# Servo motor for an industrial robot axis

**Who and why**
- A robot maker buys under a multi-year supply contract. Its arm needs a motor that drives one axis, holds it when power fails and reports its angle.

**Volume and cost**
- 3,000 a year.
- Works cost at most €600, tools included over five years.

**Duty**
- 16 N m lasting at standstill, 42 N m peak, 4,100 rpm rated.
- Side load on the shaft: 1,200 N, 25 mm ahead of the mounting face. Bearing life at least 15,000 h at that load and rated speed.
- Without power, hold 14 N m with no rotational play.

**Fits to the robot**
- Mounting on the spigot and bolt circle of IEC 60072 FF165: spigot 130 j6 × 3.5 mm, four M10 screws on a 165 mm circle.
- Shaft end: spline DIN 5480 W25 × 0.75 × 30 × 32, with a 21.9 mm pilot ahead of it; tip 50 mm ahead of the mounting face. Gear oil stands at that face.
- Controller: 400 V three-phase inverter, 7 V 10 kHz resolver input, 24 V DC brake output (21.6 to 25.4 V).
- Two M23 cable outlets, power and signal. Each turns by hand through at least 200°.

**Room and mass**
- At most 260 mm behind the mounting face.
- Within a 155 mm square round the shaft, cable connections excepted; outlets at most 130 mm above the axis.
- At most 17 kg.

**Environment**
- IP65. Air up to 40 °C; motor body from −20 to 100 °C.

**Service**
- Brake and angle sensor can be reached without cutting or unsoldering a lead.

**Maker**
- A motor builder with machining, winding, painting and assembly. Its suppliers offer castings, forgings, stampings, sheet metal, mouldings, profiles, rubber, circuit boards and standard drive parts.

## Design

## What the arm asks of the shaft

The side load acts 25 mm ahead of the mounting face. With bearing centres 22 and 175.5 mm behind it, the front bearing carries 1,200 × 200.5 / 153.5 = 1,570 N and the rear one 370 N. A 6207 in front has a catalogue rating of 25.5 to 27 kN. At 4,100 rpm that gives 17,500 to 20,800 h. The rear bearing is a 6205 of 14 kN; with 250 N of preload it bears 0.56 × 370 + 1.9 × 250 = 680 N, or 35,000 h before any pull from the brake.

The shaft is 42CrMo4. Its weakest loaded section is the 22.7 mm waist behind the spline. There 42 N m gives 18 MPa of shear, and 1,200 N on a 17 mm lever gives 18 MPa of bending, together about 36 MPa. Tripled for notches, the bending is 54 MPa against a fatigue strength of some 400 MPa. Bearings and spline set the diameters, not strength. The nose is to be induction hardened for the spline and the seal; the model doesn't show that yet.

## Torque inside a 155 mm square

Nothing gears the motor down, so the air gap must make all 42 N m. A bore of 80 mm and a stack of 63 mm need a shear of 16 / (2π × 0.04² × 0.063) = 25 kPa lasting and 66 kPa at peak. Eight poles and twelve teeth, one coil on each, keep the coil ends short.

Separate teeth, wound before assembly, would take more copper. They also bring twelve joints into the ring and more handling, which the cost aim doesn't allow. I use closed laminations, needle-wound through 3.2 mm slot mouths. Each coil has 114 turns of 0.71 mm wire, 45 mm² of copper, and fills 37% of the slot with its neighbour.

Four coils of a phase lie in parallel, so 16 A makes 4 A per wire, or 10 A/mm². That is a high loading. Resin therefore fills the coil ends and the lanes between coils to carry heat out. I estimate 157 °C in the winding and 168 °C at its hottest, so wire, liners, insulators and resin are all class H.

The magnets are 4 mm thick, in three rows staggered by 5°. Twelve teeth and eight poles cog every 15°, so the rows cancel each other. A glass bandage 0.28 mm thick holds them, with 0.7 mm of running gap. At 4,100 rpm a 17 g magnet pulls outward with about 116 N, which puts under 30 MPa into the bandage.

## Holding without play

A spring-applied brake with a disc sliding on a toothed hub could hold 14 N m in this room. But 0.1 mm of tooth play at 15 mm radius is 0.4° of free movement, and the brief allows none. I choose a permanent-magnet brake whose armature hangs on a flat spring: four rivets to the armature, four screws to the keyed hub.

The magnet pulls with an estimated 2,800 N against 450 N from the spring. The two pole rings have a mean radius of 35.5 mm. At a friction of 0.26 that holds 2,350 × 0.26 × 0.0355 = 22 N m, and at 0.2 still 17 N m. The faces are to be case-hardened, still missing from the model, and both poles are ground together once they are screwed up, so no step is left between them. To release, 24 V across 29.4 ohm and 820 turns gives 670 ampere-turns, which drive the flux over a bypass gap.

## Which bearing to fix

The brake gap is only 0.3 mm. If the front bearing were fixed, the aluminium body would outgrow the steel shaft over the 142 mm to the brake's seat: 142 × 11 × 10⁻⁶ × 80 K = 0.12 mm, over a third of the gap. So the rear bearing is fixed. The nut clamps its inner ring against the brake hub, and the brake body holds its outer ring. One shim sets the gap and another takes up the bearing's play. The front bearing floats against a wave spring of 104 N/mm, pressed from 4.4 to 2 mm: 250 N.

## A body in four sections

The body is a front shield, a stator housing, a terminal ring and a rear shield, with a cover over the resolver. Single long screws from rear to front would save the ring's threads, but opening the brake would then also release the stator. Instead four M6 tie screws clamp the housing between shield and ring, and four more fasten the rear shield to the ring.

Iron would carry heat too. But the body is an estimated 2.5 kg in aluminium and would be 6.7 kg in iron, taking the motor from 15 to 19 kg. Aluminium it is.

The cost aim settles the process. Cutting the rear shield from a 140 × 140 × 95 mm block starts with 5 kg and turns about 3 kg into chips in the cup alone. At 3,000 a year I die-cast shields, ring and cover in A380. That asks for draft, even walls, cored-out lobes and 0.6 mm of stock on turned faces. The housing has one section throughout, so it is an extrusion. Its open channels take the tie screws with no deep drilling.

The housing is shrunk onto the stator with 0.2 mm. It outgrows the iron by 0.0015 mm/K, so at 100 °C at least 0.05 mm of grip should remain. Its pilots are finished afterwards, true to the stator's bore.

## Small pieces by the hundred thousand

Each motor has 126 stator and 126 rotor laminations, 378,000 of each a year. Both are stamped from varnished strip and bonded. The 72,000 tooth insulators are moulded in PPS, one shape for both ends. Liners, brake spring, balance rings and connector plate are flat blanks in smaller numbers, so they are laser-cut without a die.

## Keeping oil and water out

The seal track runs at π × 0.0349 × 4,100 / 60 = 7.5 m/s beside a body at 100 °C, so the lip seal is fluoroelastomer and faces the gear oil. O-rings close the body joints and the cover. Each outlet has one O-ring under the connector plate and one above, both inside its own four screws.

## Leads past a turning brake

A ring-shaped board joins the 24 coil ends. Three 2.5 mm² leads run from its plug, round the brake, to the power outlet. A guard tube keeps their slack off the hub and armature. Brake, resolver and temperature sensor have keyed plugs too. Rubber grommets grip the leads below the outlets, so turning an outlet doesn't pull on a joint. The outlets stand 40 mm apart across and 19 mm along, and neither range points one at the other's column.

## Building and opening it

Bearing, brake body, outlets and rotor are built into the rear shield first, where a feeler can check the brake gap before the guard goes on. Front shield, stator and ring are joined separately. The rotor enters from behind; its 72 mm front bearing passes the 80 mm bore. The phase and sensor plugs are pushed on while the rear unit stands 45 mm off. Then come the seal, the resolver, its zeroing and the cover.

For service, four screws free the cover and expose the resolver. Four more free the rear unit with the brake.

## Check against the brief

- **16 and 42 N m, 4,100 rpm on 400 V:** to be tested. Estimates are 16 and 49 A, rising to 17.5 and 55 A hot. The peak exceeds the lasting ratings of phase plug (25 A) and power outlet (30 A), so its length must be limited.
- **Bearing life:** front met by calculation, 17,500 h or more against 15,000 h. Rear not shown: a lasting 340 N from the released brake would leave 8,000 h, so its pull across the open gap must be worked out, and a stronger rear bearing fitted if too much is left; how long the grease lasts in a 100 °C body is to be tested.
- **Holding 14 N m:** 17 N m calculated at the lowest friction; to be tested. At 100 °C the magnet loses about a fifth of its pull, which leaves 13 N m if the 2,800 N is a 20 °C figure: the hot pull has to be calculated, and magnet and coil enlarged together if it falls short. No play: to be tested; the spring is riveted and screwed tight, so it depends on the hub's key fit.
- **Brake supply:** to be tested. At −20 °C and 25.4 V an estimated 200 N of pull is left, and at 21.6 V with a hot coil 340 N, against 450 N from the spring. A wider supply band would cut into that margin.
- **Mounting, spline, pilot, tip and resolver input:** met: spigot 130 j6 × 3.5 mm, four 11 mm holes on 165 mm, W25 × 0.75 × 30 × 32, 21.9 mm, 50 mm, 7 V 10 kHz.
- **Outlets:** met, 240° each against 200° asked, with the other turned clear; where their ranges end, the two elbows can touch.
- **Length:** met, 231 of 260 mm. **Square:** met, 140 of 155 mm; the plate under the outlets reaches 73 mm from the axis, and the outer earth lug, a cable connection, 87 mm. **Height:** met, 115 of 130 mm.
- **Mass:** 15 kg estimated; to be weighed.
- **IP65:** to be tested.
- **Temperature:** to be tested. The hottest point is an estimated 12 K below the class H limit of 180 °C. The FR4 board and its 150 °C plugs sit behind a 157 °C winding; they need a higher class unless a heat calculation clears them.
- **Service:** met; every internal lead to be parted has a plug.
- **Volume:** 3,000 a year suits the chosen tools.
- **Cost:** not costed; parts, work and tools over 15,000 motors must be added up against €600. Die castings, the extruded housing and the closed stator ring serve it.

design.py (build123d, millimetres) builds the pieces and their assembly, and ends with product, the parts list, where each made piece names the folder of its shop programs. Its other words: bodies: what moves as one, the first standing still; joins: how the copies of a body hold; joints: a tree, each at 0 in the pose drawn; holds_by: the pair that keeps a setting, or hand, or load; stops: copies that meet at the end of a range; springs: their two ends; cables: drawn only; order: each copy with the way it comes from, and how far; show: about six seconds of the product at work; stands: false if it is held, hung or bolted down; mounted: what a wall, door or bench holds; part_of: the larger machine; in_place: wound, tied or threaded where it sits; yearly: how many are made in a year; spec: the ratings, loads, sizes and flows of such a product; drives: what moves each axis; tolerances: datums, sizes and fits that matter, by piece. Part 1 of 3:

FILE: design.py
import functools
import math

from build123d import *


# The pieces of the motor lie about the shaft's axis: z runs along it from the mounting face, y is up.

# ---- Flange: IEC 60072 FF165
FLANGE, FLANGE_CORNER_D, FLANGE_T = 140, 186, 11.5
AXIS_HEIGHT = FLANGE / 2
BOLT_CIRCLE, BOLT_HOLE_D = 165, 11
SPOT_D, SPOT_DEPTH = 21, 0.4  # a seat for an ISO 7089 M10 washer behind each hole
SPIGOT_D, SPIGOT_H = 130, 3.5
RELIEF_OUT_D, RELIEF_IN_D, RELIEF_FLOOR = 99, 83, 1
RECESS_D, RECESS_FLOOR = 61, -1
PIN_CIRCLE, PIN_HOLE_D, PIN_HOLE_DEPTH = 76, 2.5, 3

# ---- Body: four crowned sides, eight lobes, four corner valleys
BODY_HALF, SIDE_R, DIP_R = 69, 170, 8
LOBE_R, LOBE_OFFSET, FLANK_DRAFT = 11.5, 34.5, 3
VALLEY, VALLEY_R = 71, 2
TOP_FLAT, BAND_PROUD = 69.5, 0.3
HOUSING_FRONT, HOUSING_REAR, RING_STEP, RING_REAR, REAR_FACE = -30, -91, -94.5, -107, -200
BOSS_R, REAR_BOSS_LENGTH, SLIT = 7, 16, 3.5
SCREW_X, SCREW_Y = BODY_HALF - BOSS_R, LOBE_OFFSET + LOBE_R - BOSS_R
PAD_WIDTH, PAD_FRONT, PAD_REAR, PAD_SEAT, PAD_T, PAD_R = 70, -141, -192, 70, 3, 2

# ---- Castings and joints of the body
STOCK, DRAFT, CORE_DRAFT, LEAD_IN = 0.6, 1, 2, 0.3
SLIP, PILOT_PLAY, PRESS, RUBBER_PRESS = 0.03, 0.05, 0.04, 0.4
JOINT_D, JOINT_GAP = 134, 0.2
HOUSING_STEP, HOUSING_TAIL = HOUSING_FRONT + 3.5, HOUSING_REAR - 5
CORD, CORD_ROOM, CORD_WIDTH = 1.5, 1.15, 2
RING_BORE, RING_SPIGOT, RING_LIP = 126, 3, 3
DOWEL_D, DOWEL_AT, DOWEL_SEAT_D, DOWEL_HOLE_D, DOWEL_OUT, FRONT_DOWEL_LENGTH = 3, (55.6, -43), 2.98, 3.3, 4, 10  # ISO 2338: the body goes together one way only
FRONT_WALL, FRONT_HUB_D, FRONT_RIB_END, RIB = -1.8, 77.4, -16, 3
POCKET_IN, POCKET_IN_D, POCKET_OUT, POCKET_OUT_D, POCKET_FLOOR = (54.3, 48.1), 2, (65.5, 46.9), 3.5, -6
LOBE_FLOOR, HUB_GROOVE_IN_D, HUB_GROOVE_OUT_D, HUB_GROOVE_FLOOR = -3, 56.6, 63, -3
LOBE_CORE_D, LOBE_CORE_AT, SIDE_CORE_D, SIDE_CORE_AT, TOP_CORE_D, TOP_CORE_AT = 7.4, (63.7, 33.3), 5.5, (64, 30.8), 6, (29, 65)
REAR_WALL, REAR_HUB_D, REAR_RIB_END = -196, 62, -178
PLATFORM_D, PLATFORM_FACE = 88, -202
COVER_END, COVER_WALL, COVER_FLANGE, COVER_FLANGE_T, COVER_CIRCLE = -231, 2.5, 98, 4, 110
PAD_TOP, PAD_MIDDLE, PAD_HOLE_END, PLATE_BORE, GROMMET_T = PAD_SEAT + PAD_T, (PAD_FRONT + PAD_REAR) / 2, 55, 16, 5
PAD_POCKETS, PAD_POCKET_SIZE, PAD_POCKET_FLOOR, PAD_RIB_D, PAD_RIB_Y = [(-26, -152.5), (26, -180.5)], (18, 12), 65, 8, 64.5
SEAT_CORE_AT, SEAT_CORE_END, SIGNAL_CORE_AT, SIGNAL_CORE_D = (62, 29.2), -162, (-21, 65.3), 4.5
CLEAR = {3: 3.4, 4: 4.5, 5: 5.5, 6: 6.6}
PITCH = {3: 0.5, 4: 0.7, 5: 0.8, 6: 1}
HEAD = {3: (5.5, 2.5), 4: (7, 3), 5: (8.5, 4), 6: (10, 5)}  # ISO 4762: head and key
HEAD_BORE = 10.6
LONG_SCREW, TIE_SEAT, TIE_LEAD, TIE_THREAD, REAR_SCREW_SEAT = 90, -100, 7, 22, -186
SMALL_THREAD, SMALL_BOSS_D, SMALL_BOSS_END, LOW_BOSS_END = 9.5, 8.5, -186, -191
BOND_AT, EARTH_AT, PASSAGE_AT, PASSAGE_D = (-56, 4), (2, 39), (-13, 36), 8

# ---- Stator: twelve teeth, 114 turns of 0.71 wire on each
# The housing is shrunk on at 160 deg C. It outgrows the stack by 0.0015 mm/K: at 100 deg C 0.05 to 0.08 of grip is left, which holds over 300 N m.
STATOR_D, STATOR_BORE, SHRINK, SHOULDER_BORE = 130, 80, 0.2, 128
SHEET, SHEETS, STACK_FRONT = 0.5, 126, -35
STACK = SHEET * SHEETS
STACK_MIDDLE, STACK_REAR = STACK_FRONT - STACK / 2, STACK_FRONT - STACK
STACK_PLAY, STACK_STOP = 0.2, STACK_REAR - 0.7  # the terminal ring's room round the end of the stack
NOTCH_ANGLE, NOTCH_W, NOTCH_FLOOR = -30, 4, 63.5  # clocks the stack on the winder and on the shrinking fixture
TEETH, TOOTH_W, SHOE_W, SHOE_BACK, SLOT_FLOOR, SLOT_R = 12, 11, 17.6, 42, 57.5, 0.5
HALF_SLOT = math.radians(180 / TEETH)
PEG_Y, PEG_W, PEG_T, PEG_LENGTH, PEG_PLAY = 60.5, 6, 2.5, 3, 0.2
LINER_T, LINER_LIP, LINER_OVER = 0.25, 9.7, 3
# A needle 2 wide winds the teeth through the 3.2 slot mouths and keeps a lane between the coils: 45 mm2 of copper in a coil side of 88, 37% of the slot.
COIL_IN, COIL_OUT, COIL_WINDOW, NEEDLE_LANE = 42.5, 57, 11.6, 2.8
BRIDGE_R, CHEEK_T, INNER_CHEEK_H, OUTER_CHEEK_H, OUTER_CHEEK_W = 1.5, 1.5, 10, 14, 26
BRIDGE_H = LINER_OVER + BRIDGE_R
WIRE_D, POST_X, POST_Y, POST_D, POST_H, TERMINAL_D, TERMINAL_LENGTH, TERMINAL_DEPTH = 0.71, 3.5, 59.3, 3.2, 10.8, 1.2, 10, 3.5
TERMINAL_SEAT_D = 1.3  # each pin stands on the floor of its seat and is bonded before winding; the potting and the board then lock it
POTTING_D, POTTING_BORE, POTTING_H = 125, 80.4, 13
BOARD_D, BOARD_BORE, BOARD_T, BOARD_FRONT = 124, 84, 2, STACK_REAR - OUTER_CHEEK_H
BOARD_REAR = BOARD_FRONT - BOARD_T
LEAD_HOLE_D, PHASE_HOLE_D, PHASE_PITCH, PHASE_ANGLE, PLUG_R = 1.5, 1.9, 6.35, -15, 54.3
SENSOR_ANGLE, SENSOR_HOLE_D = 195, 3
SENSOR_D, SENSOR_LENGTH, SENSOR_OFFSET = 3.5, 7.5, 6

# ---- Rotor: eight poles
POLES, CORE_D, MAGNET_T, MAGNET_ARC, MAGNET_ROWS, BOND_LINE, BANDAGE_D = 8, 70, 4, 42, 3, 0.05, 78.6
SKEW = 360 / math.lcm(TEETH, POLES) / MAGNET_ROWS  # from row to row: the rows cancel each other's cogging
ROW_TURNS = [(row - 1) * (SKEW - 3 * 360 / POLES) for row in range(MAGNET_ROWS)]  # each row of laminations goes on the key by another notch
MAGNET_RIB_W, MAGNET_RIB_H = 1.6, 1
BALANCE_D, BALANCE_T = 77, 3

# ---- Shaft with its involute spline: DIN 5480 W25 x 0.75 x 30 x 32, flank centred
TIP, PILOT_D, COLLAR_END, TIP_GROOVE_D, TIP_GROOVE_END, TIP_LAND_END = 50, 21.9, 47.5, 18.5, 44.5, 43.5
TIP_RING_BORE, TIP_RING_CORD = 17, 3
SPLINE_SIZE, MODULE, SPLINE_TEETH, PRESSURE_ANGLE, SPLINE_PLAY = 25, 0.75, 32, 30, 0.027
SPLINE_D, ROOT_D = SPLINE_SIZE - 0.2 * MODULE, 22.8
SPLINE_THICKNESS = math.pi * MODULE / 2 + (SPLINE_SIZE - MODULE * (SPLINE_TEETH + 1.1)) * math.tan(math.radians(PRESSURE_ANGLE)) - SPLINE_PLAY
SPLINE_FRONT, SPLINE_REAR, RUN_OUT_D, RUN_OUT_END = 39.5, 12, ROOT_D - 0.1, 8  # the teeth end at a waist, in which the hob runs out short of the seal's track
NECK_D, NECK_FRONT, NECK_REAR = 28, 1.8, -0.5
CENTRE_D, TAIL_CENTRE_D = 5, 7

# ---- Shaft seats, bearings and seal
FRONT_BEARING, FRONT_BEARING_REAR = (35, 72, 17, 11), -30.5
REAR_BEARING, REAR_BEARING_FRONT = (25, 52, 15), -168  # 6205
REAR_BEARING_REAR = REAR_BEARING_FRONT - REAR_BEARING[2]
FRONT_SEAT_D, REAR_SEAT_D = FRONT_BEARING[0] + 0.01, REAR_BEARING[0] + 0.01  # k5 to m5
SEAL_D, SEAL_W, SEAL_FLOOR, SPRING_FLOOR, SHOULDER_D = 52, 7, -10, -11.5, 46
TRACK_D, TRACK_LEAD_D, TRACK_LEAD_ANGLE, TRACK_END = 34.9, 32, 25, -12.5  # DIN 3760; the bearing passes over the track without touching it
WAVE_BORE, WAVE_D, WAVE_T, WAVES, WAVE_FREE = 63, 71, 0.8, 4, 4.4  # 104 N/mm: 250 N in its room of 2
COLLAR_D, CORE_SEAT_D, CORE_SEAT_END, WAIST_D, HUB_SEAT_D, HUB_FRONT = 42, 36, -102, 35, 28, -117
NUT_PITCH, THREAD_START, THREAD_END, STEP_D = 1.5, REAR_BEARING_REAR + 1, -192.5, 21
LOCK_D, LOCK_T, LOCK_TAB, NUT_D, NUT_FACE_D, NUT_W = 42, 1.25, 2, 38, 32, 7  # MB5, KM5
LOCK_KEY_W, LOCK_KEY_DEPTH = 5, 2.5
CORE_KEY_W, CORE_KEY_LENGTH, CORE_KEY_DEPTH, CORE_NOTCH_DEPTH = 6, 56, 3.5, 2.8  # DIN 6885
KEY_W, KEY_H, KEY_LENGTH, KEY_DEPTH, KEY_MIDDLE, HUB_KEY_DEPTH = 8, 7, 32, 4, -139, 3.3  # DIN 6885
TAIL_THREAD, TAIL_WASHER_T = 12, 4

# The magnet pulls the armature on with 2,800 N against the spring's 450 (1,500 N/mm): 22 N m at the 0.26 of run-in faces, and still 17 at 0.2.
# The coil's 670 ampere-turns drive its flux over the bypass gap instead. At worst 200 N of pull is left at -20 deg C and 25.4 V,
# and 340 N at 21.6 V with the coil at 125 deg C, so that the spring lifts the armature and keeps it off.
BRAKE_D, BRAKE_BORE, INNER_POLE_D, OUTER_POLE_BORE, OUTER_POLE_D, BYPASS_D = 94, 44, 63, 83, 98, 64
HUB_D, HUB_FLANGE_T, HUB_SLEEVE_D, HUB_NOSE_D = 88, 6, 42, 32
LEAF_T, ARMATURE_T, BRAKE_GAP, SHIM_T, BEARING_SHIM_T, SLEEVE_T = 0.8, 8, 0.3, 0.5, 0.3, 0.4
LEAF_FRONT = HUB_FRONT - HUB_FLANGE_T
ARMATURE_FRONT = LEAF_FRONT - LEAF_T
POLE_FACE = ARMATURE_FRONT - ARMATURE_T - BRAKE_GAP
COIL_FLOOR, MAGNET_FRONT, POLE_FLANGE_FRONT, BRAKE_BACK = -149.5, -155, -157, -164
LEAF_D, LEAF_BORE, RIVET_CIRCLE, RIVETS, RIVET_D, RIVET_HOLE_D, RIVET_ROOM_D, RIVET_SINK = 88, 52, 70, 4, 4, 4.1, 8, 3
RIVET_GRIP = round(ARMATURE_T + LEAF_T - RIVET_SINK, 1)
BRAKE_CIRCLE, POLE_SCREW_SINK, POLE_HEAD_BORE, BRAKE_SCREW_LENGTH, BRAKE_BOSS_D = 76, 3.8, 8, 45, 12
BRAKE_LEAD_Z, POLE_PLAY = -145, 0.2
GUARD_D, GUARD_T, GUARD_FRONT, GUARD_REAR, GUARD_PLAY = 99, 1.5, -116, -139, 0.1

# ---- Resolver, size 21 (2.062 inch)
RESOLVER_D, RESOLVER_FLANGE_D, RESOLVER_FLANGE_T, RESOLVER_FRONT, RESOLVER_REAR = 52.4, 57, 2.5, -194, -218
RESOLVER_BORE, RESOLVER_ROTOR_D, TAIL = 17, 31, -217
CLAMP_CIRCLE, CLAMP_D, CLAMP_T, CLAMP_THREAD, CLAMP_BOSS_D = 63, 10, 1.5, 7.5, 7
RESOLVER_LEAD_ANGLE, RESOLVER_LEAD_Z = 50, -214

# ---- Keyed plugs inside the motor: width, thickness and height of the socket, and how far the plug stands out of it
PHASE_PLUG, SMALL_PLUG = (21, 8, 12, 10), (9, 7, 10, 7)
SHELL_T, SHELL_FLOOR, FOOT_D, FOOT_BORE, FOOT_H, FOOT_DEPTH, FOOT_AT = 1, 3, 6, 3.6, 0.8, 4, 4
PHASE_BIGHT_Z, PHASE_RISE_Z, LEAD_PITCH, SENSOR_BIGHT_Z = -176, -166, 5, -180  # where the slack of the stator's leads lies

# ---- M23 x 1 receptacles: place on the pad (x, z) and swivel toward the near side
SIGNAL_AT, SIGNAL_TURN, POWER_AT, POWER_TURN = (-20, -176), 38, (20, -157), 26
SOCKET_W, SOCKET_H, SOCKET_SEAT, SOCKET_SCREWS, SOCKET_BORE, SOCKET_THREAD, SOCKET_RING = 28, 14, 6.5, 22, 18, 5.5, 20
ELBOW_H, ELBOW_D, BARREL_D, BARREL_END, MOUTH, M23, MOUTH_BORE, INSERT_BACK = 29, 23.5, 26, 25, 37.5, 23, 20.5, 20
SWIVEL_RING_D, SWIVEL_RING_H, ELBOW_RIB_ANGLE, MITRE_SEAM = 25, 1.5, 42, 0.4
POWER_PIN_D, POWER_FACE, SIGNAL_PIN_D, SIGNAL_FACE = 2, 28, 1, 31
SWIVEL = 240
# Where the leads rise through each receptacle: toward its mouth, across, and their diameter
POWER_WAYS = [(-4, 2.5, 3.2), (0, 4.5, 3.2), (4, 2.5, 3.2), (-3, -3, 3.2), (3, -3, 1.5), (0.5, -5, 1.5)]
SIGNAL_WAYS = [(-2, 0, 3.5), (3, -3, 1)]

# ---- Labels, blank
FILM = 0.15
PLATE_FRONT, PLATE_REAR, PLATE_W = -23, -88, 36
WARNING_AT, WARNING_R = (-2, -109.5), 16


def around(radius, count, start=0.0):
    """Places at even steps on a circle."""
    angles = [math.radians(start + 360 * k / count) for k in range(count)]
    return [(radius * math.cos(a), radius * math.sin(a)) for a in angles]


def pinwheel(x, y):
    """One place in each quarter of the body."""
    return [(x, y), (-y, x), (-x, -y), (y, -x)]


TIE_SCREWS, REAR_SCREWS = pinwheel(SCREW_X, SCREW_Y), pinwheel(SCREW_Y, SCREW_X)
BOLT_HOLES, PIN_HOLES = around(BOLT_CIRCLE / 2, 4, 45), around(PIN_CIRCLE / 2, 4, 45)
COVER_SCREWS, CLAMP_SCREWS = around(COVER_CIRCLE / 2, 4, 45), around(CLAMP_CIRCLE / 2, 3, 30)
BRAKE_SCREWS, POLE_SCREWS = around(BRAKE_CIRCLE / 2, 4, 45), around(BRAKE_CIRCLE / 2, 4)
HUB_SCREWS, ARMATURE_RIVETS = around(RIVET_CIRCLE / 2, RIVETS, 90), around(RIVET_CIRCLE / 2, RIVETS, 180 / RIVETS)
PAD_SCREWS = [(x + i * SOCKET_SCREWS / 2, z + k * SOCKET_SCREWS / 2) for x, z in (SIGNAL_AT, POWER_AT) for i in (-1, 1) for k in (-1, 1)]
POWER_PINS, SIGNAL_PINS = [(0, 0), *around(6.2, 5)], [*around(6.5, 9, 10), *around(2.6, 3, 90)]
PHASE_PADS = [tuple(Vector(PLUG_R, k * PHASE_PITCH).rotate(Axis.Z, PHASE_ANGLE))[:2] for k in (-1, 0, 1)]
SENSOR_AT = around(PLUG_R, 1, SENSOR_ANGLE)[0]
TOOTH_ANGLES = [360 * k / TEETH for k in range(TEETH)]
POSTS = [(-POST_X, POST_Y), (POST_X, POST_Y)]
COIL_LEADS = [[tuple(Vector(post).rotate(Axis.Z, a))[:2] for post in POSTS] for a in TOOTH_ANGLES]
FOOT = (Align.CENTER, Align.CENTER, Align.MIN)
HANG = (Align.CENTER, Align.CENTER, Align.MAX)


def lean(length, degrees=DRAFT):
    """How far a drafted wall leans over a length."""
    return abs(length) * math.tan(math.radians(degrees))


def section(points, round_at=(), radius=1.5):
    """Half section of a round piece through (radius, z) points; the corners listed in round_at are filleted."""
    with BuildSketch(Plane.XZ) as half:
        Polygon(*points, align=None)
        if round_at:
            fillet([half.vertices().sort_by_distance(points[k])[0] for k in round_at], radius)
    return half.sketch


def band(inner_d, outer_d, z0, z1, edge=0.0):
    """Half section of a plain ring, with chamfered edges."""
    a, b, low, high = inner_d / 2, outer_d / 2, min(z0, z1), max(z0, z1)
    if not edge:
        return section([(a, low), (b, low), (b, high), (a, high)])
    return section([(a + edge, low), (b - edge, low), (b, low + edge), (b, high - edge), (b - edge, high), (a + edge, high), (a, high - edge), (a, low + edge)])


def tap_drill_depth(size, thread):
    """Depth of the full core diameter under a blind thread."""
    return thread + 2 * PITCH[size]


def blind_hole(d, depth, core_d=None, core_depth=None):
    """A drilled hole from z = 0 down, with the point of a 118 degree drill; with a core, a tapped one."""
    r, end = (core_d or d) / 2, core_depth or depth
    step = [(d / 2, -depth), (r, -depth)] if core_d else []
    with BuildPart() as hole:
        revolve(section([(0, 0), (d / 2, 0), *step, (r, -end), (0, -end - r / math.tan(math.radians(59)))]), Axis.Z)
    return hole.part


def tapped_hole(size, thread):
    return blind_hole(size, thread, size - PITCH[size], tap_drill_depth(size, thread))


def pin(d, z0, z1, degrees=CORE_DRAFT):
    """A drafted boss or core pin that is d across at z0 and narrows toward z1."""
    with BuildPart() as cone:
        revolve(section([(0, z0), (d / 2, z0), (d / 2 - lean(z1 - z0, degrees), z1), (0, z1)]), Axis.Z)
    return cone.part


def oblong(a, a_d, b, b_d):
    """The section of a core: two circles and the tangents between them."""
    a, b = Vector(a), Vector(b)
    way = (b - a).normalized()
    sides = [way.rotate(Axis.Z, side * math.degrees(math.acos((a_d - b_d) / 2 / (b - a).length))) for side in (1, -1)]
    with BuildSketch() as shape:
        with BuildLine():
            for centre, r, out in ((a, a_d / 2, -way), (b, b_d / 2, way)):
                ThreePointArc(centre + sides[0] * r, centre + out * r, centre + sides[1] * r)
            for side in sides:
                Line(a + side * a_d / 2, b + side * b_d / 2)
        make_face()
    return shape.sketch


def core(shape, z0, z1, degrees=DRAFT):
    """A drafted core of any section, which narrows from z0 toward z1."""
    with BuildPart() as steel:
        face = (Plane.XY.offset(z0) * shape).face()
        extrude(face if face.normal_at().Z * (z1 - z0) > 0 else -face, amount=abs(z1 - z0), taper=degrees)
    return steel.part


def beside(screw, place):
    """A place given for the lobe at (x, y) with x > y > 0, carried over to the lobe of this screw."""
    x, y = place if abs(screw[0]) > abs(screw[1]) else place[::-1]
    return math.copysign(x, screw[0]), math.copysign(y, screw[1])


def rib(r0, r1, z0, z1):
    """A drafted rib along x that stands on the wall at z0."""
    with BuildPart() as web:
        with BuildSketch(Plane.YZ.offset(r0)):
            half = RIB / 2 + lean(z1 - z0, CORE_DRAFT)
            Polygon((-half, z0), (half, z0), (RIB / 2, z1), (-RIB / 2, z1), align=None)
        extrude(amount=r1 - r0, dir=(1, 0, 0))
    return web.part


def facing_rear(z):
    """Places holes that enter from behind, at z."""
    return lambda x, y: Location((x, y, z), (180, 0, 0))


@functools.cache
def body_outline(grow=0.0, flat_top=False):
    """The outline that all sections of the body share."""
    crown, lobe = Vector(BODY_HALF - SIDE_R, 0), Vector(BODY_HALF - LOBE_R, LOBE_OFFSET)
    reach, far, near = lobe - crown, SIDE_R + DIP_R, LOBE_R + DIP_R
    swing = math.degrees(math.acos((far**2 + reach.length**2 - near**2) / (2 * far * reach.length)))
    dip = crown + reach.normalized().rotate(Axis.Z, -swing) * far
    dip_start = crown + (dip - crown).normalized() * (SIDE_R + grow)
    dip_end = lobe + (dip - lobe).normalized() * (LOBE_R + grow)
    flank = Vector(0, 1).rotate(Axis.Z, -FLANK_DRAFT)
    shoulder, way = lobe + flank * (LOBE_R + grow), flank.rotate(Axis.Z, 90)
    crease = shoulder + way * (((VALLEY + grow) * math.sqrt(2) - shoulder.X - shoulder.Y) / (way.X + way.Y))
    summit = lobe + Vector(LOBE_R + grow, 0)
    with BuildSketch() as outline:
        with BuildLine():
            for turn in (0, 90, 180, 270):
                at = lambda p, side=1: Vector(p.X, side * p.Y).rotate(Axis.Z, turn)
                flat = flat_top and turn == 90
                lift = way * ((TOP_FLAT - BODY_HALF) / way.X * flat)
                if flat:
                    Line(at(summit + lift, -1), at(summit + lift))
                else:
                    ThreePointArc(at(dip_start, -1), at(Vector(BODY_HALF + grow, 0)), at(dip_start))
                for side in (1, -1):
                    if flat:
                        RadiusArc(at(summit + lift, side), at(shoulder + lift, side), -side * (LOBE_R + grow))
                    else:
                        RadiusArc(at(dip_start, side), at(dip_end, side), side * (DIP_R - grow))
                        ThreePointArc(at(dip_end, side), at(summit, side), at(shoulder, side))
                    Line(at(shoulder + lift, side), at(crease, side))
                Line(at(crease), at(Vector(crease.Y, crease.X)))
        make_face()
        fillet([v for v in outline.vertices() if abs(Vector(v).length - crease.length) < 1e-4], VALLEY_R - grow)
    return outline.sketch


# ================================================================ Body

FRONT_SOCKET_FLOOR, RING_SOCKET_FLOOR = HOUSING_STEP + CORD_ROOM, HOUSING_TAIL - CORD_ROOM
SHOULDER_FRONT = (SEAL_FLOOR + SPRING_FLOOR) / 2
FRONT_DOWEL_DEPTH, DOWEL_HOLE_DEPTH = FRONT_DOWEL_LENGTH - DOWEL_OUT + 0.5, DOWEL_OUT + 2


@functools.cache
def flange_outline():
    with BuildSketch() as outline:
        Rectangle(FLANGE, FLANGE)
        Circle(FLANGE_CORNER_D / 2, mode=Mode.INTERSECT)
        fillet(vertices(), 2)
    return outline.sketch


def front_shield_room():
    """The hollow round the bearing hub, with twelve ribs standing in it"""
    mouth, hub_end, floor = HOUSING_FRONT - STOCK - 1, HOUSING_FRONT - STOCK, FRONT_SOCKET_FLOOR - STOCK
    wall, hub, socket = STATOR_D / 2 + 0.2, FRONT_HUB_D / 2, JOINT_D / 2 - STOCK
    with BuildPart() as room:
        revolve(section([(0, mouth), (socket, mouth), (socket - 0.3, floor), (wall, floor), (wall - lean(floor, 0.7), FRONT_WALL),
                         (hub + lean(hub_end), FRONT_WALL), (hub, hub_end), (0, hub_end)], (4, 5), 1.2), Axis.Z)
        with PolarLocations(0, 12):
            add(rib(hub - 1, wall + 1, FRONT_WALL + 1, FRONT_RIB_END), mode=Mode.SUBTRACT)
        flanks = [face for face in room.faces().filter_by(GeomType.PLANE) if abs(face.normal_at().Z) < 0.2]
        fillet([edge for face in flanks for edge in face.edges() if edge.center().Z > FRONT_RIB_END + 0.1], 1)
    return room.part


@functools.cache
def front_shield_casting():
    """Flange, front wall, ribbed bearing hub and a short length of the body, with machining stock."""
    face, mouth = SPIGOT_H + STOCK, HOUSING_FRONT - STOCK
    bearing, seal, recess, throat = (d / 2 - STOCK for d in (FRONT_BEARING[1], SEAL_D, RECESS_D, SHOULDER_D))
    bore = [(0, mouth), (bearing + 0.3, mouth), (bearing - 0.3, SPRING_FLOOR - STOCK), (throat + 0.2, SPRING_FLOOR - STOCK), (throat, SHOULDER_FRONT),
            (throat + 0.2, SEAL_FLOOR + STOCK), (seal - 0.1, SEAL_FLOOR + STOCK), (seal + 0.3, RECESS_FLOOR + STOCK), (recess - 0.1, RECESS_FLOOR + STOCK), (recess + 0.2, face), (0, face)]
    relief = [(RELIEF_IN_D / 2 - 0.1, face), (RELIEF_IN_D / 2 + 0.5, RELIEF_FLOOR), (RELIEF_OUT_D / 2 - 0.5, RELIEF_FLOOR), (RELIEF_OUT_D / 2 + 0.1, face)]
    inner, outer, slope = HUB_GROOVE_IN_D / 2, HUB_GROOVE_OUT_D / 2, lean(HUB_GROOVE_FLOOR - SPRING_FLOOR, CORE_DRAFT)
    groove = [(inner, SPRING_FLOOR - STOCK), (inner + slope, HUB_GROOVE_FLOOR), (outer - slope, HUB_GROOVE_FLOOR), (outer, SPRING_FLOOR - STOCK)]
    with BuildPart() as shield:
        add(core(flange_outline(), STOCK, -FLANGE_T))
        add(core(body_outline(0.3), -FLANGE_T, mouth))
        add(pin(SPIGOT_D + 2 * STOCK + 0.3, STOCK, face))
        add(front_shield_room(), mode=Mode.SUBTRACT)
        revolve(section(bore), Axis.Z, mode=Mode.SUBTRACT)
        revolve(section(relief, (1, 2), 0.8), Axis.Z, mode=Mode.SUBTRACT)
        revolve(section(groove, (1, 2), 0.6), Axis.Z, mode=Mode.SUBTRACT)  # cores the hub out between the seal and the spring's seat
        with PolarLocations(0, 4):  # the lobes are cored out
            for way in (1, -1):  # and the flange on both sides of each screw's full-height boss; the valley between stays solid
                add(core(oblong(POCKET_IN[::way], POCKET_IN_D, POCKET_OUT[::way], POCKET_OUT_D), -FLANGE_T, POCKET_FLOOR, CORE_DRAFT), mode=Mode.SUBTRACT)
            add(core(oblong(REAR_SCREWS[0], LOBE_CORE_D, SIDE_CORE_AT[::-1], SIDE_CORE_D), mouth, LOBE_FLOOR), mode=Mode.SUBTRACT)
        with Locations(*pinwheel(*SIDE_CORE_AT)):
            add(pin(SIDE_CORE_D, mouth, LOBE_FLOOR, 1.3), mode=Mode.SUBTRACT)
        with Locations(*TIE_SCREWS):
            add(pin(LOBE_CORE_D, mouth, HOUSING_FRONT + TIE_LEAD), mode=Mode.SUBTRACT)
            add(pin(4.9, HOUSING_FRONT + TIE_LEAD, LOBE_FLOOR, DRAFT), mode=Mode.SUBTRACT)
        with Locations(*BOLT_HOLES):
            add(pin(BOLT_HOLE_D - STOCK, -FLANGE_T, STOCK, 3), mode=Mode.SUBTRACT)
    return shield.part


def chamfered(points, corners, size=LEAD_IN):
    """A turned contour with the listed corners chamfered."""
    out = []
    for k, point in enumerate(points):
        here = Vector(point)
        out += [tuple(here + (Vector(points[n]) - here).normalized() * size)[:2] for n in (k - 1, k + 1)] if k in corners else [point]
    return out


# Turned contours of the front shield, (radius, z)
FLANGE_CUT = chamfered([(RECESS_D / 2 - 2, SPIGOT_H), (SPIGOT_D / 2, SPIGOT_H), (SPIGOT_D / 2, 0), (FLANGE_CORNER_D / 2 + 1, 0)], (1,), 0.5)
SEAL_CUT = chamfered([(RECESS_D / 2 + 1, SPIGOT_H), (RECESS_D / 2, SPIGOT_H), (RECESS_D / 2, RECESS_FLOOR), (SEAL_D / 2, RECESS_FLOOR), (SEAL_D / 2, SEAL_FLOOR),
                      (SHOULDER_D / 2, SEAL_FLOOR), (SHOULDER_D / 2, SPRING_FLOOR - 1)], (1, 3), 0.5)
FRONT_SEAT_CUT = chamfered([(FRONT_HUB_D / 2 + 1, HOUSING_FRONT), (FRONT_BEARING[1] / 2, HOUSING_FRONT), (FRONT_BEARING[1] / 2, SPRING_FLOOR), (SHOULDER_D / 2 - 1, SPRING_FLOOR)], (1,), 0.5)
FRONT_SOCKET_CUT = chamfered([(81, HOUSING_FRONT), (JOINT_D / 2, HOUSING_FRONT), (JOINT_D / 2, FRONT_SOCKET_FLOOR), (STATOR_D / 2 - 0.5, FRONT_SOCKET_FLOOR)], (1,))


def beyond(cut, z):
    """All that lies between a turned contour and the plane z."""
    return section([(cut[0][0], z), *cut, (cut[-1][0], z)])


def make_front_shield():
    with BuildPart() as shield:
        add(front_shield_casting())
        revolve(beyond(FLANGE_CUT, SPIGOT_H + 2), Axis.Z, mode=Mode.SUBTRACT)
        revolve(beyond([*SEAL_CUT, (0, SEAL_CUT[-1][1])], SPIGOT_H + 2), Axis.Z, mode=Mode.SUBTRACT)
        revolve(beyond(FRONT_SEAT_CUT, HOUSING_FRONT - 2), Axis.Z, mode=Mode.SUBTRACT)
        revolve(beyond(FRONT_SOCKET_CUT, HOUSING_FRONT - 2), Axis.Z, mode=Mode.SUBTRACT)
        with Locations(*[facing_rear(-FLANGE_T)(*p) for p in BOLT_HOLES]):
            CounterBoreHole(BOLT_HOLE_D / 2, SPOT_D / 2, SPOT_DEPTH)
        with Locations(*[(x, y, SPIGOT_H) for x, y in PIN_HOLES]):
            add(blind_hole(PIN_HOLE_D, PIN_HOLE_DEPTH), mode=Mode.SUBTRACT)
        with Locations(*[facing_rear(HOUSING_FRONT)(*p) for p in TIE_SCREWS]):
            add(tapped_hole(6, TIE_THREAD), mode=Mode.SUBTRACT)
        with Locations(facing_rear(HOUSING_FRONT)(*DOWEL_AT)):
            add(blind_hole(DOWEL_SEAT_D, FRONT_DOWEL_DEPTH, DOWEL_D - 0.2, FRONT_DOWEL_DEPTH + 1), mode=Mode.SUBTRACT)
    return shield.part


HOUSING_NOSE = FRONT_SOCKET_FLOOR - JOINT_GAP
CHANNEL_D = 7
HOUSING_FRONT_CUT = chamfered([(SHOULDER_BORE / 2 - 2, HOUSING_NOSE), (STATOR_D / 2, HOUSING_NOSE), (STATOR_D / 2, HOUSING_STEP), ((JOINT_D - PILOT_PLAY) / 2, HOUSING_STEP),
                               ((JOINT_D - PILOT_PLAY) / 2, HOUSING_FRONT), (81, HOUSING_FRONT)], (3,))
HOUSING_REAR_CUT = chamfered([(SHOULDER_BORE / 2 - 2, HOUSING_TAIL), ((JOINT_D - PILOT_PLAY) / 2, HOUSING_TAIL), ((JOINT_D - PILOT_PLAY) / 2, HOUSING_REAR), (81, HOUSING_REAR)], (1,))
HOUSING_BORE_CUT = chamfered([(STATOR_D / 2 + 1, HOUSING_TAIL), (STATOR_D / 2, HOUSING_TAIL), (STATOR_D / 2, STACK_FRONT), (SHOULDER_BORE / 2, STACK_FRONT), (SHOULDER_BORE / 2, HOUSING_NOSE + 1)], (1,))


@functools.cache
def housing_profile():
    """The extrusion: the body's outline with four open channels for the tie screws."""
    with BuildSketch() as profile:
        add(body_outline())
        for k, place in enumerate(TIE_SCREWS):
            with Locations(Location(place, 45 + 90 * k)):
                Circle(CHANNEL_D / 2, mode=Mode.SUBTRACT)
                Rectangle(LOBE_R, SLIT, align=(Align.MIN, Align.CENTER), mode=Mode.SUBTRACT)
        fillet([v for v in profile.vertices() if any((Vector(v) - Vector(p)).length < 6 for p in TIE_SCREWS)], 0.4)
    return profile.sketch


def make_stator_housing():
    """Both pilots are finished after the stator has been shrunk in, true to its bore."""
    with BuildPart() as housing:
        extrude(Plane.XY.offset(HOUSING_NOSE) * housing_profile(), amount=HOUSING_NOSE - HOUSING_TAIL, dir=(0, 0, -1))
        revolve(beyond(HOUSING_FRONT_CUT, HOUSING_NOSE + 2), Axis.Z, mode=Mode.SUBTRACT)
        revolve(beyond(HOUSING_REAR_CUT, HOUSING_TAIL - 2), Axis.Z, mode=Mode.SUBTRACT)
        revolve(beyond([*HOUSING_BORE_CUT, (0, HOUSING_NOSE + 1)], HOUSING_TAIL - 2), Axis.Z, mode=Mode.SUBTRACT)
        with Locations((*DOWEL_AT, HOUSING_FRONT), facing_rear(HOUSING_REAR)(*DOWEL_AT)):
            add(blind_hole(DOWEL_HOLE_D, DOWEL_HOLE_DEPTH), mode=Mode.SUBTRACT)
    return housing.part


RING_END = RING_REAR - RING_SPIGOT
RING_CORES = [*(beside(screw, SIDE_CORE_AT) for screw in REAR_SCREWS[1:]), *((side * TOP_CORE_AT[0], TOP_CORE_AT[1]) for side in (1, -1))]
RING_STACK_BORE = STATOR_D + SHRINK + STACK_PLAY
RING_SOCKET_CUT = chamfered([(83, HOUSING_REAR), (JOINT_D / 2, HOUSING_REAR), (JOINT_D / 2, RING_SOCKET_FLOOR), (RING_STACK_BORE / 2, RING_SOCKET_FLOOR),
                             (RING_STACK_BORE / 2, STACK_STOP), (STATOR_D / 2 - 1.5, STACK_STOP)], (1,))
RING_SPIGOT_CUT = chamfered([(RING_BORE / 2 - 1, RING_END), ((STATOR_D - PILOT_PLAY) / 2, RING_END), ((STATOR_D - PILOT_PLAY) / 2, RING_REAR), (83, RING_REAR)], (1,))


@functools.cache
def terminal_ring_casting():
    """The band round the rear coil ends; it takes the heads of the tie screws."""
    front, rear, socket, bore = HOUSING_REAR + STOCK, RING_REAR - STOCK, JOINT_D / 2 - STOCK, RING_BORE / 2
    room = [(0, front), (socket + 0.1, front), (socket - 0.2, RING_SOCKET_FLOOR + STOCK), (RING_STACK_BORE / 2 - STOCK, RING_SOCKET_FLOOR + STOCK),
            (RING_STACK_BORE / 2 - STOCK - 0.3, RING_REAR + RING_LIP), (bore - 0.1, RING_REAR + RING_LIP - 1), (bore - 0.3, rear), (bore - 0.1, RING_END - STOCK), (0, RING_END - STOCK)]
    with BuildPart() as ring:
        add(core(body_outline(BAND_PROUD, True), rear, RING_STEP))
        add(core(body_outline(-0.2, True), RING_STEP, front))
        with Locations(*TIE_SCREWS):
            add(pin(2 * BOSS_R + 0.2, rear, RING_STEP - 0.5, DRAFT))
        add(pin(STATOR_D + 2 * STOCK + 0.3, rear, RING_END - STOCK))
        revolve(section(room), Axis.Z, mode=Mode.SUBTRACT)
        with Locations(*TIE_SCREWS):
            add(pin(HEAD_BORE - STOCK, rear, TIE_SEAT - STOCK, 3), mode=Mode.SUBTRACT)
            add(pin(CLEAR[6] - STOCK, front, TIE_SEAT - STOCK, 3), mode=Mode.SUBTRACT)
        with Locations(*REAR_SCREWS):
            add(pin(4.8, front, rear, 1.5), mode=Mode.SUBTRACT)
        with Locations(*RING_CORES):
            add(pin(SIDE_CORE_D, rear, RING_STEP), mode=Mode.SUBTRACT)
    return ring.part


def make_terminal_ring():
    with BuildPart() as ring:
        add(terminal_ring_casting())
        revolve(beyond(RING_SOCKET_CUT, HOUSING_REAR + 2), Axis.Z, mode=Mode.SUBTRACT)
        revolve(beyond(RING_SPIGOT_CUT, RING_END - 2), Axis.Z, mode=Mode.SUBTRACT)
        with Locations(*[facing_rear(RING_REAR)(*p) for p in TIE_SCREWS]):
            CounterBoreHole(CLEAR[6] / 2, HEAD_BORE / 2, TIE_SEAT - RING_REAR)
        with Locations(*[facing_rear(RING_REAR)(*p) for p in REAR_SCREWS]):
            Hole(6 / 2)
        with Locations(facing_rear(RING_REAR)(*DOWEL_AT)):
            Hole(DOWEL_SEAT_D / 2)
    return ring.part


REAR_SHOULDER_END, REAR_MOUTH_END = REAR_BEARING_REAR - 3, RING_END - 1
REAR_MOUTH_CUT = chamfered([(81, RING_REAR), (JOINT_D / 2, RING_REAR), (JOINT_D / 2, RING_REAR - CORD_ROOM), (STATOR_D / 2, RING_REAR - CORD_ROOM),
                            (STATOR_D / 2, REAR_MOUTH_END), (STATOR_D / 2 - 1.5, REAR_MOUTH_END)], (3,))
REAR_SEAT_CUT = chamfered([(BRAKE_D / 2, BRAKE_BACK), (REAR_BEARING[1] / 2, BRAKE_BACK), (REAR_BEARING[1] / 2, REAR_BEARING_REAR),
                           (SHOULDER_D / 2, REAR_BEARING_REAR), (SHOULDER_D / 2, REAR_SHOULDER_END - 1)], (1,), 0.5)
PLATFORM_CUT = chamfered([(RESOLVER_D / 2 - 2, PLATFORM_FACE), ((PLATFORM_D - PILOT_PLAY) / 2, PLATFORM_FACE), ((PLATFORM_D - PILOT_PLAY) / 2, REAR_FACE), (82, REAR_FACE)], (1,))
RESOLVER_CUT = chamfered([(RESOLVER_D / 2 + 1, PLATFORM_FACE), (RESOLVER_D / 2, PLATFORM_FACE), (RESOLVER_D / 2, REAR_SHOULDER_END), (SHOULDER_D / 2 - 1, REAR_SHOULDER_END)], (1,), 0.5)
LOBE_CORE_MEET, LOBE_WEB = (RING_REAR + REAR_FACE) / 2, 3


def on_pad(x, z, y=PAD_TOP):
    """A place on the connector pad, with its z axis up."""
    return Location(Plane((x, y, z), x_dir=(0, 0, 1), z_dir=(0, 1, 0)))


@functools.cache
def rear_shield_skin():
    """The outside of the rear shield with the connector plate's seat, which four slides form."""
    front, rear = RING_REAR + STOCK, REAR_FACE - STOCK
    boss_end, boss_d = REAR_FACE + REAR_BOSS_LENGTH, 2 * BOSS_R - 0.4
    boss = oblong(REAR_SCREWS[0], boss_d, (SCREW_Y, SCREW_X - 4), boss_d)
    with BuildPart() as skin:
        extrude(Plane.XY.offset(front) * body_outline(0.0, True), amount=front - rear, dir=(0, 0, -1))
        with PolarLocations(0, 4):
            add(core(boss, rear, boss_end, 0))
            add(core(boss, boss_end, boss_end + 2.5, 45))
        add(pin(PLATFORM_D + 2 * STOCK + 0.2, rear, PLATFORM_FACE - STOCK))
        with BuildSketch(Plane(on_pad(0, PAD_MIDDLE, TOP_FLAT - 1))):
            RectangleRounded(PAD_FRONT - PAD_REAR, PAD_WIDTH, PAD_R)
        extrude(amount=PAD_SEAT + STOCK - TOP_FLAT + 1, taper=5)
    return skin.part


def pad_cores():
    """One hole under each receptacle takes its leads. Two blind pockets and the leads of the outer screw holes core the casting out"""
    top = PAD_SEAT + STOCK + 1
    with BuildSketch() as pocket:
        RectangleRounded(*PAD_POCKET_SIZE, 2)
    return [*(on_pad(*place, top) * pin(SOCKET_BORE - STOCK, 0, PAD_HOLE_END - top) for place in (SIGNAL_AT, POWER_AT)),
            *(on_pad(*place, top) * core(pocket.sketch, 0, PAD_POCKET_FLOOR - top, 4) for place in PAD_POCKETS),
            *(on_pad(x, z, top) * pin(2.5, 0, -SOCKET_THREAD - 2) for x, z in PAD_SCREWS if abs(x) > POWER_AT[0])]


def head_cores():
    """The room for each rear screw's head, and the rear end of its hole."""
    seat = REAR_SCREW_SEAT - STOCK
    return [Pos(*screw) * (pin(HEAD_BORE - STOCK, REAR_FACE - STOCK, seat) + pin(CLEAR[6], seat, LOBE_CORE_MEET - LOBE_WEB / 2, DRAFT)) for screw in REAR_SCREWS]


def lobe_cores(end):
    """The cores that hollow the eight lobes from the front (1) or from the rear (-1). They leave a whole seat under the head of each rear screw."""
    start = (RING_REAR if end > 0 else REAR_FACE) + end * STOCK
    cores = [Pos(*SIGNAL_CORE_AT) * pin(SIGNAL_CORE_D, start, PAD_REAR + 2)] if end < 0 else []
    for screw in TIE_SCREWS + REAR_SCREWS:
        tip = LOBE_CORE_MEET + end * LOBE_WEB / 2 * (screw in TIE_SCREWS)
        top, top_core = screw[1] == SCREW_X, (math.copysign(TOP_CORE_AT[0], screw[0]), TOP_CORE_AT[1])
        if end < 0 and screw in REAR_SCREWS:
            cores.append(Pos(*top_core) * pin(TOP_CORE_D, start, PAD_REAR) if top else Pos(*beside(screw, SEAT_CORE_AT)) * pin(TOP_CORE_D, start, SEAT_CORE_END, 0.8))
        elif top:
            cores.append(core(oblong(screw, LOBE_CORE_D, top_core, TOP_CORE_D), start, PAD_FRONT - 0.5 if end > 0 else PAD_REAR + 2) + Pos(*screw) * pin(LOBE_CORE_D, start, tip, DRAFT))
        else:
            cores.append(core(oblong(screw, LOBE_CORE_D, beside(screw, LOBE_CORE_AT), LOBE_CORE_D - 0.4), start, tip))
    return cores


@functools.cache
def rear_shield_casting():
    """A deep cup round the brake; its floor carries the hub for the fixed bearing and the resolver."""
    front, back, tip = RING_REAR + STOCK, PLATFORM_FACE - STOCK, BRAKE_BACK + STOCK
    wall, hub, seat, throat = STATOR_D / 2 - STOCK + 0.3, REAR_HUB_D / 2, REAR_BEARING[1] / 2 - STOCK, SHOULDER_D / 2 - STOCK
    room = [(0, front), (wall, front), (wall - lean(REAR_WALL - front, 0.8), REAR_WALL), (hub + lean(REAR_WALL - tip, 1.5), REAR_WALL), (hub, tip), (0, tip)]
    middle, pilot = (REAR_BEARING_REAR + REAR_SHOULDER_END) / 2, RESOLVER_D / 2 - STOCK
    bore = [(0, tip), (seat + 0.3, tip), (seat - 0.3, REAR_BEARING_REAR + STOCK), (throat + 0.2, REAR_BEARING_REAR + STOCK), (throat, middle),
            (throat + 0.2, REAR_SHOULDER_END - STOCK), (pilot - 0.3, REAR_SHOULDER_END - STOCK), (pilot + 0.3, back), (0, back)]
    root = REAR_WALL - 1
    with BuildPart() as shield:
        add(rear_shield_skin())
        revolve(section(room, (2, 3), 1.5), Axis.Z, mode=Mode.SUBTRACT)
        with PolarLocations(0, 4, 45):  # ribs, bosses and cores
            add(rib(hub - 1, wall, root, REAR_RIB_END))
            add(rib(hub - 1, BRAKE_CIRCLE / 2, root, tip))
        with Locations((SIGNAL_AT[0] + SOCKET_SCREWS / 2, PAD_RIB_Y), (POWER_AT[0] - SOCKET_SCREWS / 2, PAD_RIB_Y)):  # so that the receptacles' screws stay blind
            add(pin(PAD_RIB_D, root, PAD_FRONT, DRAFT))
        with Locations(*BRAKE_SCREWS):
            add(pin(BRAKE_BOSS_D, root, tip, 1.5))
        with Locations(*COVER_SCREWS, BOND_AT):
            add(pin(SMALL_BOSS_D, root, SMALL_BOSS_END))
        with Locations(EARTH_AT):
            add(pin(SMALL_BOSS_D, root, LOW_BOSS_END))
        with Locations(*CLAMP_SCREWS):
            add(pin(CLAMP_BOSS_D, root, LOW_BOSS_END))
        revolve(section(bore), Axis.Z, mode=Mode.SUBTRACT)
        with Locations(PASSAGE_AT):
            add(pin(PASSAGE_D + 1, back, REAR_WALL + 2, 3), mode=Mode.SUBTRACT)
        with Locations(*BRAKE_SCREWS):
            add(pin(CLEAR[5] - 0.3, tip, middle, 1.5), mode=Mode.SUBTRACT)
            add(pin(CLEAR[5] - 0.3, back, middle, 1.5), mode=Mode.SUBTRACT)
        for cores in (lobe_cores(1), lobe_cores(-1), head_cores(), pad_cores()):
            add(cores, mode=Mode.SUBTRACT)
    return shield.part


def make_rear_shield():
    with BuildPart() as shield:
        add(rear_shield_casting())
        revolve(beyond(REAR_MOUTH_CUT, RING_REAR + 2), Axis.Z, mode=Mode.SUBTRACT)
        revolve(beyond([*REAR_SEAT_CUT, (0, REAR_SEAT_CUT[-1][1])], BRAKE_BACK + 2), Axis.Z, mode=Mode.SUBTRACT)
        revolve(beyond(PLATFORM_CUT, PLATFORM_FACE - 2), Axis.Z, mode=Mode.SUBTRACT)
        revolve(beyond(RESOLVER_CUT, PLATFORM_FACE - 2), Axis.Z, mode=Mode.SUBTRACT)
        with Locations(on_pad(0, PAD_MIDDLE, PAD_SEAT)):  # the plate's seat is milled flat and left bare
            Box(PAD_FRONT - PAD_REAR + 2, PAD_WIDTH + 2, 2, align=FOOT, mode=Mode.SUBTRACT)
        with Locations(on_pad(*SIGNAL_AT, PAD_SEAT), on_pad(*POWER_AT, PAD_SEAT)):
            Cylinder(SOCKET_BORE / 2, PAD_SEAT - PAD_HOLE_END, align=HANG, mode=Mode.SUBTRACT)
            add(make_washer(SOCKET_RING, SOCKET_RING + 2 * CORD_WIDTH, -CORD_ROOM), mode=Mode.SUBTRACT)
        with Locations(*[on_pad(*p, PAD_SEAT) for p in PAD_SCREWS]):
            add(tapped_hole(3, SOCKET_THREAD), mode=Mode.SUBTRACT)
        with Locations((*DOWEL_AT, RING_REAR)):
            add(blind_hole(DOWEL_HOLE_D, DOWEL_HOLE_DEPTH), mode=Mode.SUBTRACT)
        with Locations(*[facing_rear(REAR_FACE)(*p) for p in REAR_SCREWS]):
            CounterBoreHole(CLEAR[6] / 2, HEAD_BORE / 2, REAR_SCREW_SEAT - REAR_FACE)
        with Locations(*[facing_rear(PLATFORM_FACE)(*p) for p in BRAKE_SCREWS]):
            Hole(CLEAR[5] / 2)
        with Locations(*[facing_rear(REAR_FACE)(*p) for p in (*COVER_SCREWS, BOND_AT)]):
            add(tapped_hole(4, SMALL_THREAD), mode=Mode.SUBTRACT)
        with Locations(*[facing_rear(PLATFORM_FACE)(*p) for p in CLAMP_SCREWS]):
            add(tapped_hole(3, CLAMP_THREAD), mode=Mode.SUBTRACT)
        with Locations(facing_rear(PLATFORM_FACE)(*EARTH_AT)):
            Hole(4 / 2)
    return shield.part


def make_connector_plate():
    """It lies on the shield metal to metal. Above and below it an O-ring seals each receptacle, inside that receptacle's own four screws."""
    with BuildPart() as plate:
        with BuildSketch():
            RectangleRounded(PAD_FRONT - PAD_REAR, PAD_WIDTH, PAD_R)
            for places, d in ((PAD_SCREWS, CLEAR[3]), ((SIGNAL_AT, POWER_AT), PLATE_BORE)):
                with Locations(*[(z - PAD_MIDDLE, x) for x, z in places]):
                    Circle(d / 2, mode=Mode.SUBTRACT)
        extrude(amount=PAD_T)
    return plate.part


COVER_SEAT = REAR_FACE - COVER_FLANGE_T
COVER_CUT = chamfered([(COVER_CIRCLE / 2 + 12, REAR_FACE), (PLATFORM_D / 2 + CORD_WIDTH, REAR_FACE), (PLATFORM_D / 2 + CORD_WIDTH, REAR_FACE - CORD_ROOM),
                       (PLATFORM_D / 2, REAR_FACE - CORD_ROOM), (PLATFORM_D / 2, COVER_SEAT), (PLATFORM_D / 2 - 1.5, COVER_SEAT)], (3,), 0.2)


@functools.cache
def rear_cover_casting():
    """A round cap over the resolver"""
    mouth, inner = REAR_FACE + STOCK, PLATFORM_D / 2 - STOCK + 0.2
    outer, depth = inner + COVER_WALL, COVER_END - mouth
    with BuildPart() as cover:
        with BuildSketch(Plane.XY.offset(mouth)):
            RectangleRounded(COVER_FLANGE, COVER_FLANGE, 14)
        extrude(amount=COVER_SEAT - mouth, taper=3)
        revolve(section([(0, mouth), (outer, mouth), (outer - lean(depth, CORE_DRAFT), COVER_END), (0, COVER_END)], (2,), 4), Axis.Z)
        revolve(section([(0, mouth), (inner, mouth), (inner - lean(depth + COVER_WALL, CORE_DRAFT), COVER_END + COVER_WALL), (0, COVER_END + COVER_WALL)], (2,)), Axis.Z, mode=Mode.SUBTRACT)
        with Locations(*COVER_SCREWS):
            add(pin(CLEAR[4] + 0.5, mouth, COVER_SEAT, 3), mode=Mode.SUBTRACT)
    return cover.part


def make_rear_cover():
    with BuildPart() as cover:
        add(rear_cover_casting())
        revolve(beyond(COVER_CUT, REAR_FACE + 2), Axis.Z, mode=Mode.SUBTRACT)
    return cover.part

# ================================================================ Stator


def slot_wall(inset, start):
    """Corners round one slot, down one tooth's flank, along the floor and up the next; the first tooth stands on the y axis."""
    floor = SLOT_FLOOR - inset
    half = [(TOOTH_W / 2 + inset, start), (TOOTH_W / 2 + inset, floor)]
    return [*half, (floor * math.tan(HALF_SLOT), floor), *(on_next_tooth(p) for p in reversed(half))]


def on_next_tooth(point):
    return tuple(Vector(-point[0], point[1]).rotate(Axis.Z, -360 / TEETH))[:2]


@functools.cache
def slot_shape():
    shoe = [(SHOE_W / 2, STATOR_BORE / 2 - 3), (SHOE_W / 2, SHOE_BACK)]
    with BuildSketch() as slot:
        with BuildLine():
            Polyline(*shoe, *slot_wall(0, SHOE_BACK), *(on_next_tooth(p) for p in reversed(shoe)), close=True)
        make_face()
        fillet([v for v in slot.vertices() if Vector(v).length > STATOR_BORE / 2], SLOT_R)
    return slot.sketch


def notch_shape():
    with BuildSketch() as notch:
        with PolarLocations(NOTCH_FLOOR, 1, NOTCH_ANGLE):
            RectangleRounded(3, NOTCH_W, 0.4, align=(Align.MIN, Align.CENTER))
    return notch.sketch


def make_stator_lamination():
    with BuildPart() as lamination:
        with BuildSketch():
            Circle((STATOR_D + SHRINK) / 2)
            Circle(STATOR_BORE / 2, mode=Mode.SUBTRACT)
            with PolarLocations(0, TEETH):
                add(slot_shape(), mode=Mode.SUBTRACT)
            with PolarLocations(PEG_Y, TEETH):
                SlotOverall(PEG_W + PEG_PLAY, PEG_T + PEG_PLAY, rotation=90, mode=Mode.SUBTRACT)
            add(notch_shape(), mode=Mode.SUBTRACT)
        extrude(amount=SHEET)
    return lamination.part


def liner_wall(inset):
    """The slot's wall, with a lip behind each tooth's shoe."""
    lip = (LINER_LIP, SHOE_BACK + inset)
    return [lip, *slot_wall(inset, SHOE_BACK + inset), on_next_tooth(lip)]


@functools.cache
def make_slot_liner():
    """It stands out of both ends of the stack and laps the saddles there."""
    with BuildPart() as liner:
        with BuildSketch():
            with BuildLine():
                outer, inner = liner_wall(0), liner_wall(LINER_T)
                FilletPolyline(*outer, radius=SLOT_R)
                FilletPolyline(*inner, radius=SLOT_R - LINER_T)
                for end in (0, -1):
                    Line(outer[end], inner[end])
            make_face()
        extrude(amount=STACK + 2 * LINER_OVER, dir=(0, 0, 1))
    return liner.part


def saddle_pocket():
    """Cores out the saddle's bridge from below."""
    with BuildSketch() as pocket:
        with Locations((0, (SHOE_BACK + SLOT_FLOOR) / 2)):
            RectangleRounded(TOOTH_W - 2 * CHEEK_T - 0.5, SLOT_FLOOR - SHOE_BACK - 1, 1)
    return core(pocket.sketch, 0, BRIDGE_H - CHEEK_T - 0.3, CORE_DRAFT)


@functools.cache
def make_tooth_insulator():
    """A saddle on the end of one tooth: the coil runs over its bridge, between two cheeks, and two posts take the terminal pins."""
    cheek = SLOT_FLOOR + CHEEK_T / 2
    with BuildPart() as saddle:
        with BuildSketch(Plane.XZ.offset(0.5 - SHOE_BACK)):
            Trapezoid(TOOTH_W, BRIDGE_H, 89, align=(Align.CENTER, Align.MIN))
            fillet(vertices().group_by(Axis.Y)[-1], BRIDGE_R)
        extrude(amount=-(SLOT_FLOOR - SHOE_BACK + 1))
        for y, width, height in ((SHOE_BACK - CHEEK_T / 2, SHOE_W, INNER_CHEEK_H), (cheek, OUTER_CHEEK_W, OUTER_CHEEK_H)):
            with BuildSketch():
                with Locations((0, y)):
                    RectangleRounded(width, CHEEK_T, 0.4)
            extrude(amount=height, taper=0.7)
        with BuildSketch():
            with Locations((0, cheek)):
                RectangleRounded(2 * POST_X + POST_D + 1, PEG_Y + PEG_T / 2 + 0.3 - cheek, 0.4, align=(Align.CENTER, Align.MIN))
        extrude(amount=CHEEK_T, taper=DRAFT)
        with BuildSketch():
            with Locations((0, PEG_Y)):
                SlotOverall(PEG_W, PEG_T)
        extrude(amount=-PEG_LENGTH, taper=CORE_DRAFT)
        with Locations(*POSTS):
            add(pin(POST_D, 0, POST_H, 0.7))
        with BuildSketch(Plane.XY.offset(POST_H)):
            with Locations(*POSTS):
                Rectangle(POST_D + 0.2, 2 * POST_D)
        extrude(amount=OUTER_CHEEK_H - POST_H, taper=-CORE_DRAFT, mode=Mode.SUBTRACT)
        with Locations(*[(x, y, POST_H) for x, y in POSTS]):
            Cylinder(TERMINAL_SEAT_D / 2, TERMINAL_DEPTH, align=HANG, mode=Mode.SUBTRACT)
        add(saddle_pocket(), mode=Mode.SUBTRACT)
    return saddle.part


TERMINAL_FOOT = STACK_REAR - POST_H + TERMINAL_DEPTH


@functools.cache
def make_terminal_pin():
    with BuildPart() as terminal:
        Cylinder(TERMINAL_D / 2, TERMINAL_LENGTH, align=HANG)
    return terminal.part


@functools.cache
def make_stator_coil():
    """The winding on one tooth, about the middle of the stack, with both ends wrapped round the terminal pins."""
    length, wrap = STACK + 2 * BRIDGE_H, -STACK / 2 - POST_H - 1
    with BuildPart() as coil:
        for y in (COIL_IN, COIL_OUT):
            build = y * math.tan(HALF_SLOT) - NEEDLE_LANE / 2 / math.cos(HALF_SLOT) - COIL_WINDOW / 2
            with BuildSketch(Plane.XZ.offset(-y)):
                RectangleRounded(COIL_WINDOW + 2 * build, length + 2 * build, BRIDGE_R + build)
        loft(ruled=True)
        with BuildSketch(Plane.XZ):
            RectangleRounded(COIL_WINDOW, length, BRIDGE_R)
        extrude(amount=-STATOR_D, mode=Mode.SUBTRACT)
        with Locations(*[(x, y, wrap) for x, y in POSTS]):
            Box(WIRE_D, POST_Y - COIL_OUT + 1, WIRE_D, align=(Align.CENTER, Align.MAX, Align.CENTER))
            Cylinder(TERMINAL_D / 2 + WIRE_D, 2 * WIRE_D)
            Cylinder(TERMINAL_D / 2, 2 * WIRE_D, mode=Mode.SUBTRACT)
    return coil.part


def make_potting():
    """Resin, poured under vacuum: it encases the coil ends and fills the lane between the phases and the mouth of each slot."""
    coil, saddle, liner = make_stator_coil(), make_tooth_insulator() + saddle_pocket(), make_slot_liner()
    bonded_pin = make_terminal_pin() + Cylinder(TERMINAL_SEAT_D / 2, TERMINAL_DEPTH, align=HANG)
    with BuildPart() as resin:
        for face, way in ((STACK_FRONT, 1), (STACK_REAR, -1)):
            revolve(band(POTTING_BORE, POTTING_D, face, face + way * POTTING_H), Axis.Z)
        with Locations((0, 0, STACK_MIDDLE)):
            with PolarLocations(POTTING_BORE / 2 + 0.1, TEETH, 180 / TEETH):
                Box(SLOT_FLOOR + 1 - POTTING_BORE / 2, NEEDLE_LANE - 0.04, STACK, align=(Align.MIN, Align.CENTER, Align.CENTER))
        terminals = [Pos(*post, TERMINAL_FOOT) * bonded_pin for post in POSTS]
        for inside in (Pos(0, 0, STACK_MIDDLE) * coil, Pos(0, 0, STACK_FRONT) * saddle, Pos(0, 0, STACK_REAR) * Rot(0, 180, 0) * saddle, Pos(0, 0, STACK_REAR - LINER_OVER) * liner, terminals):
            with PolarLocations(0, TEETH):
                add(inside, mode=Mode.SUBTRACT)
        add(Pos(*SENSOR_AT, STACK_REAR - SENSOR_OFFSET) * make_temperature_sensor(), mode=Mode.SUBTRACT)
    return resin.part


def make_temperature_sensor():
    """In its two sleeves; it stands between the rear ends of two coils."""
    with BuildPart() as sensor:
        Cylinder(SENSOR_D / 2, SENSOR_LENGTH, align=HANG)
    return sensor.part
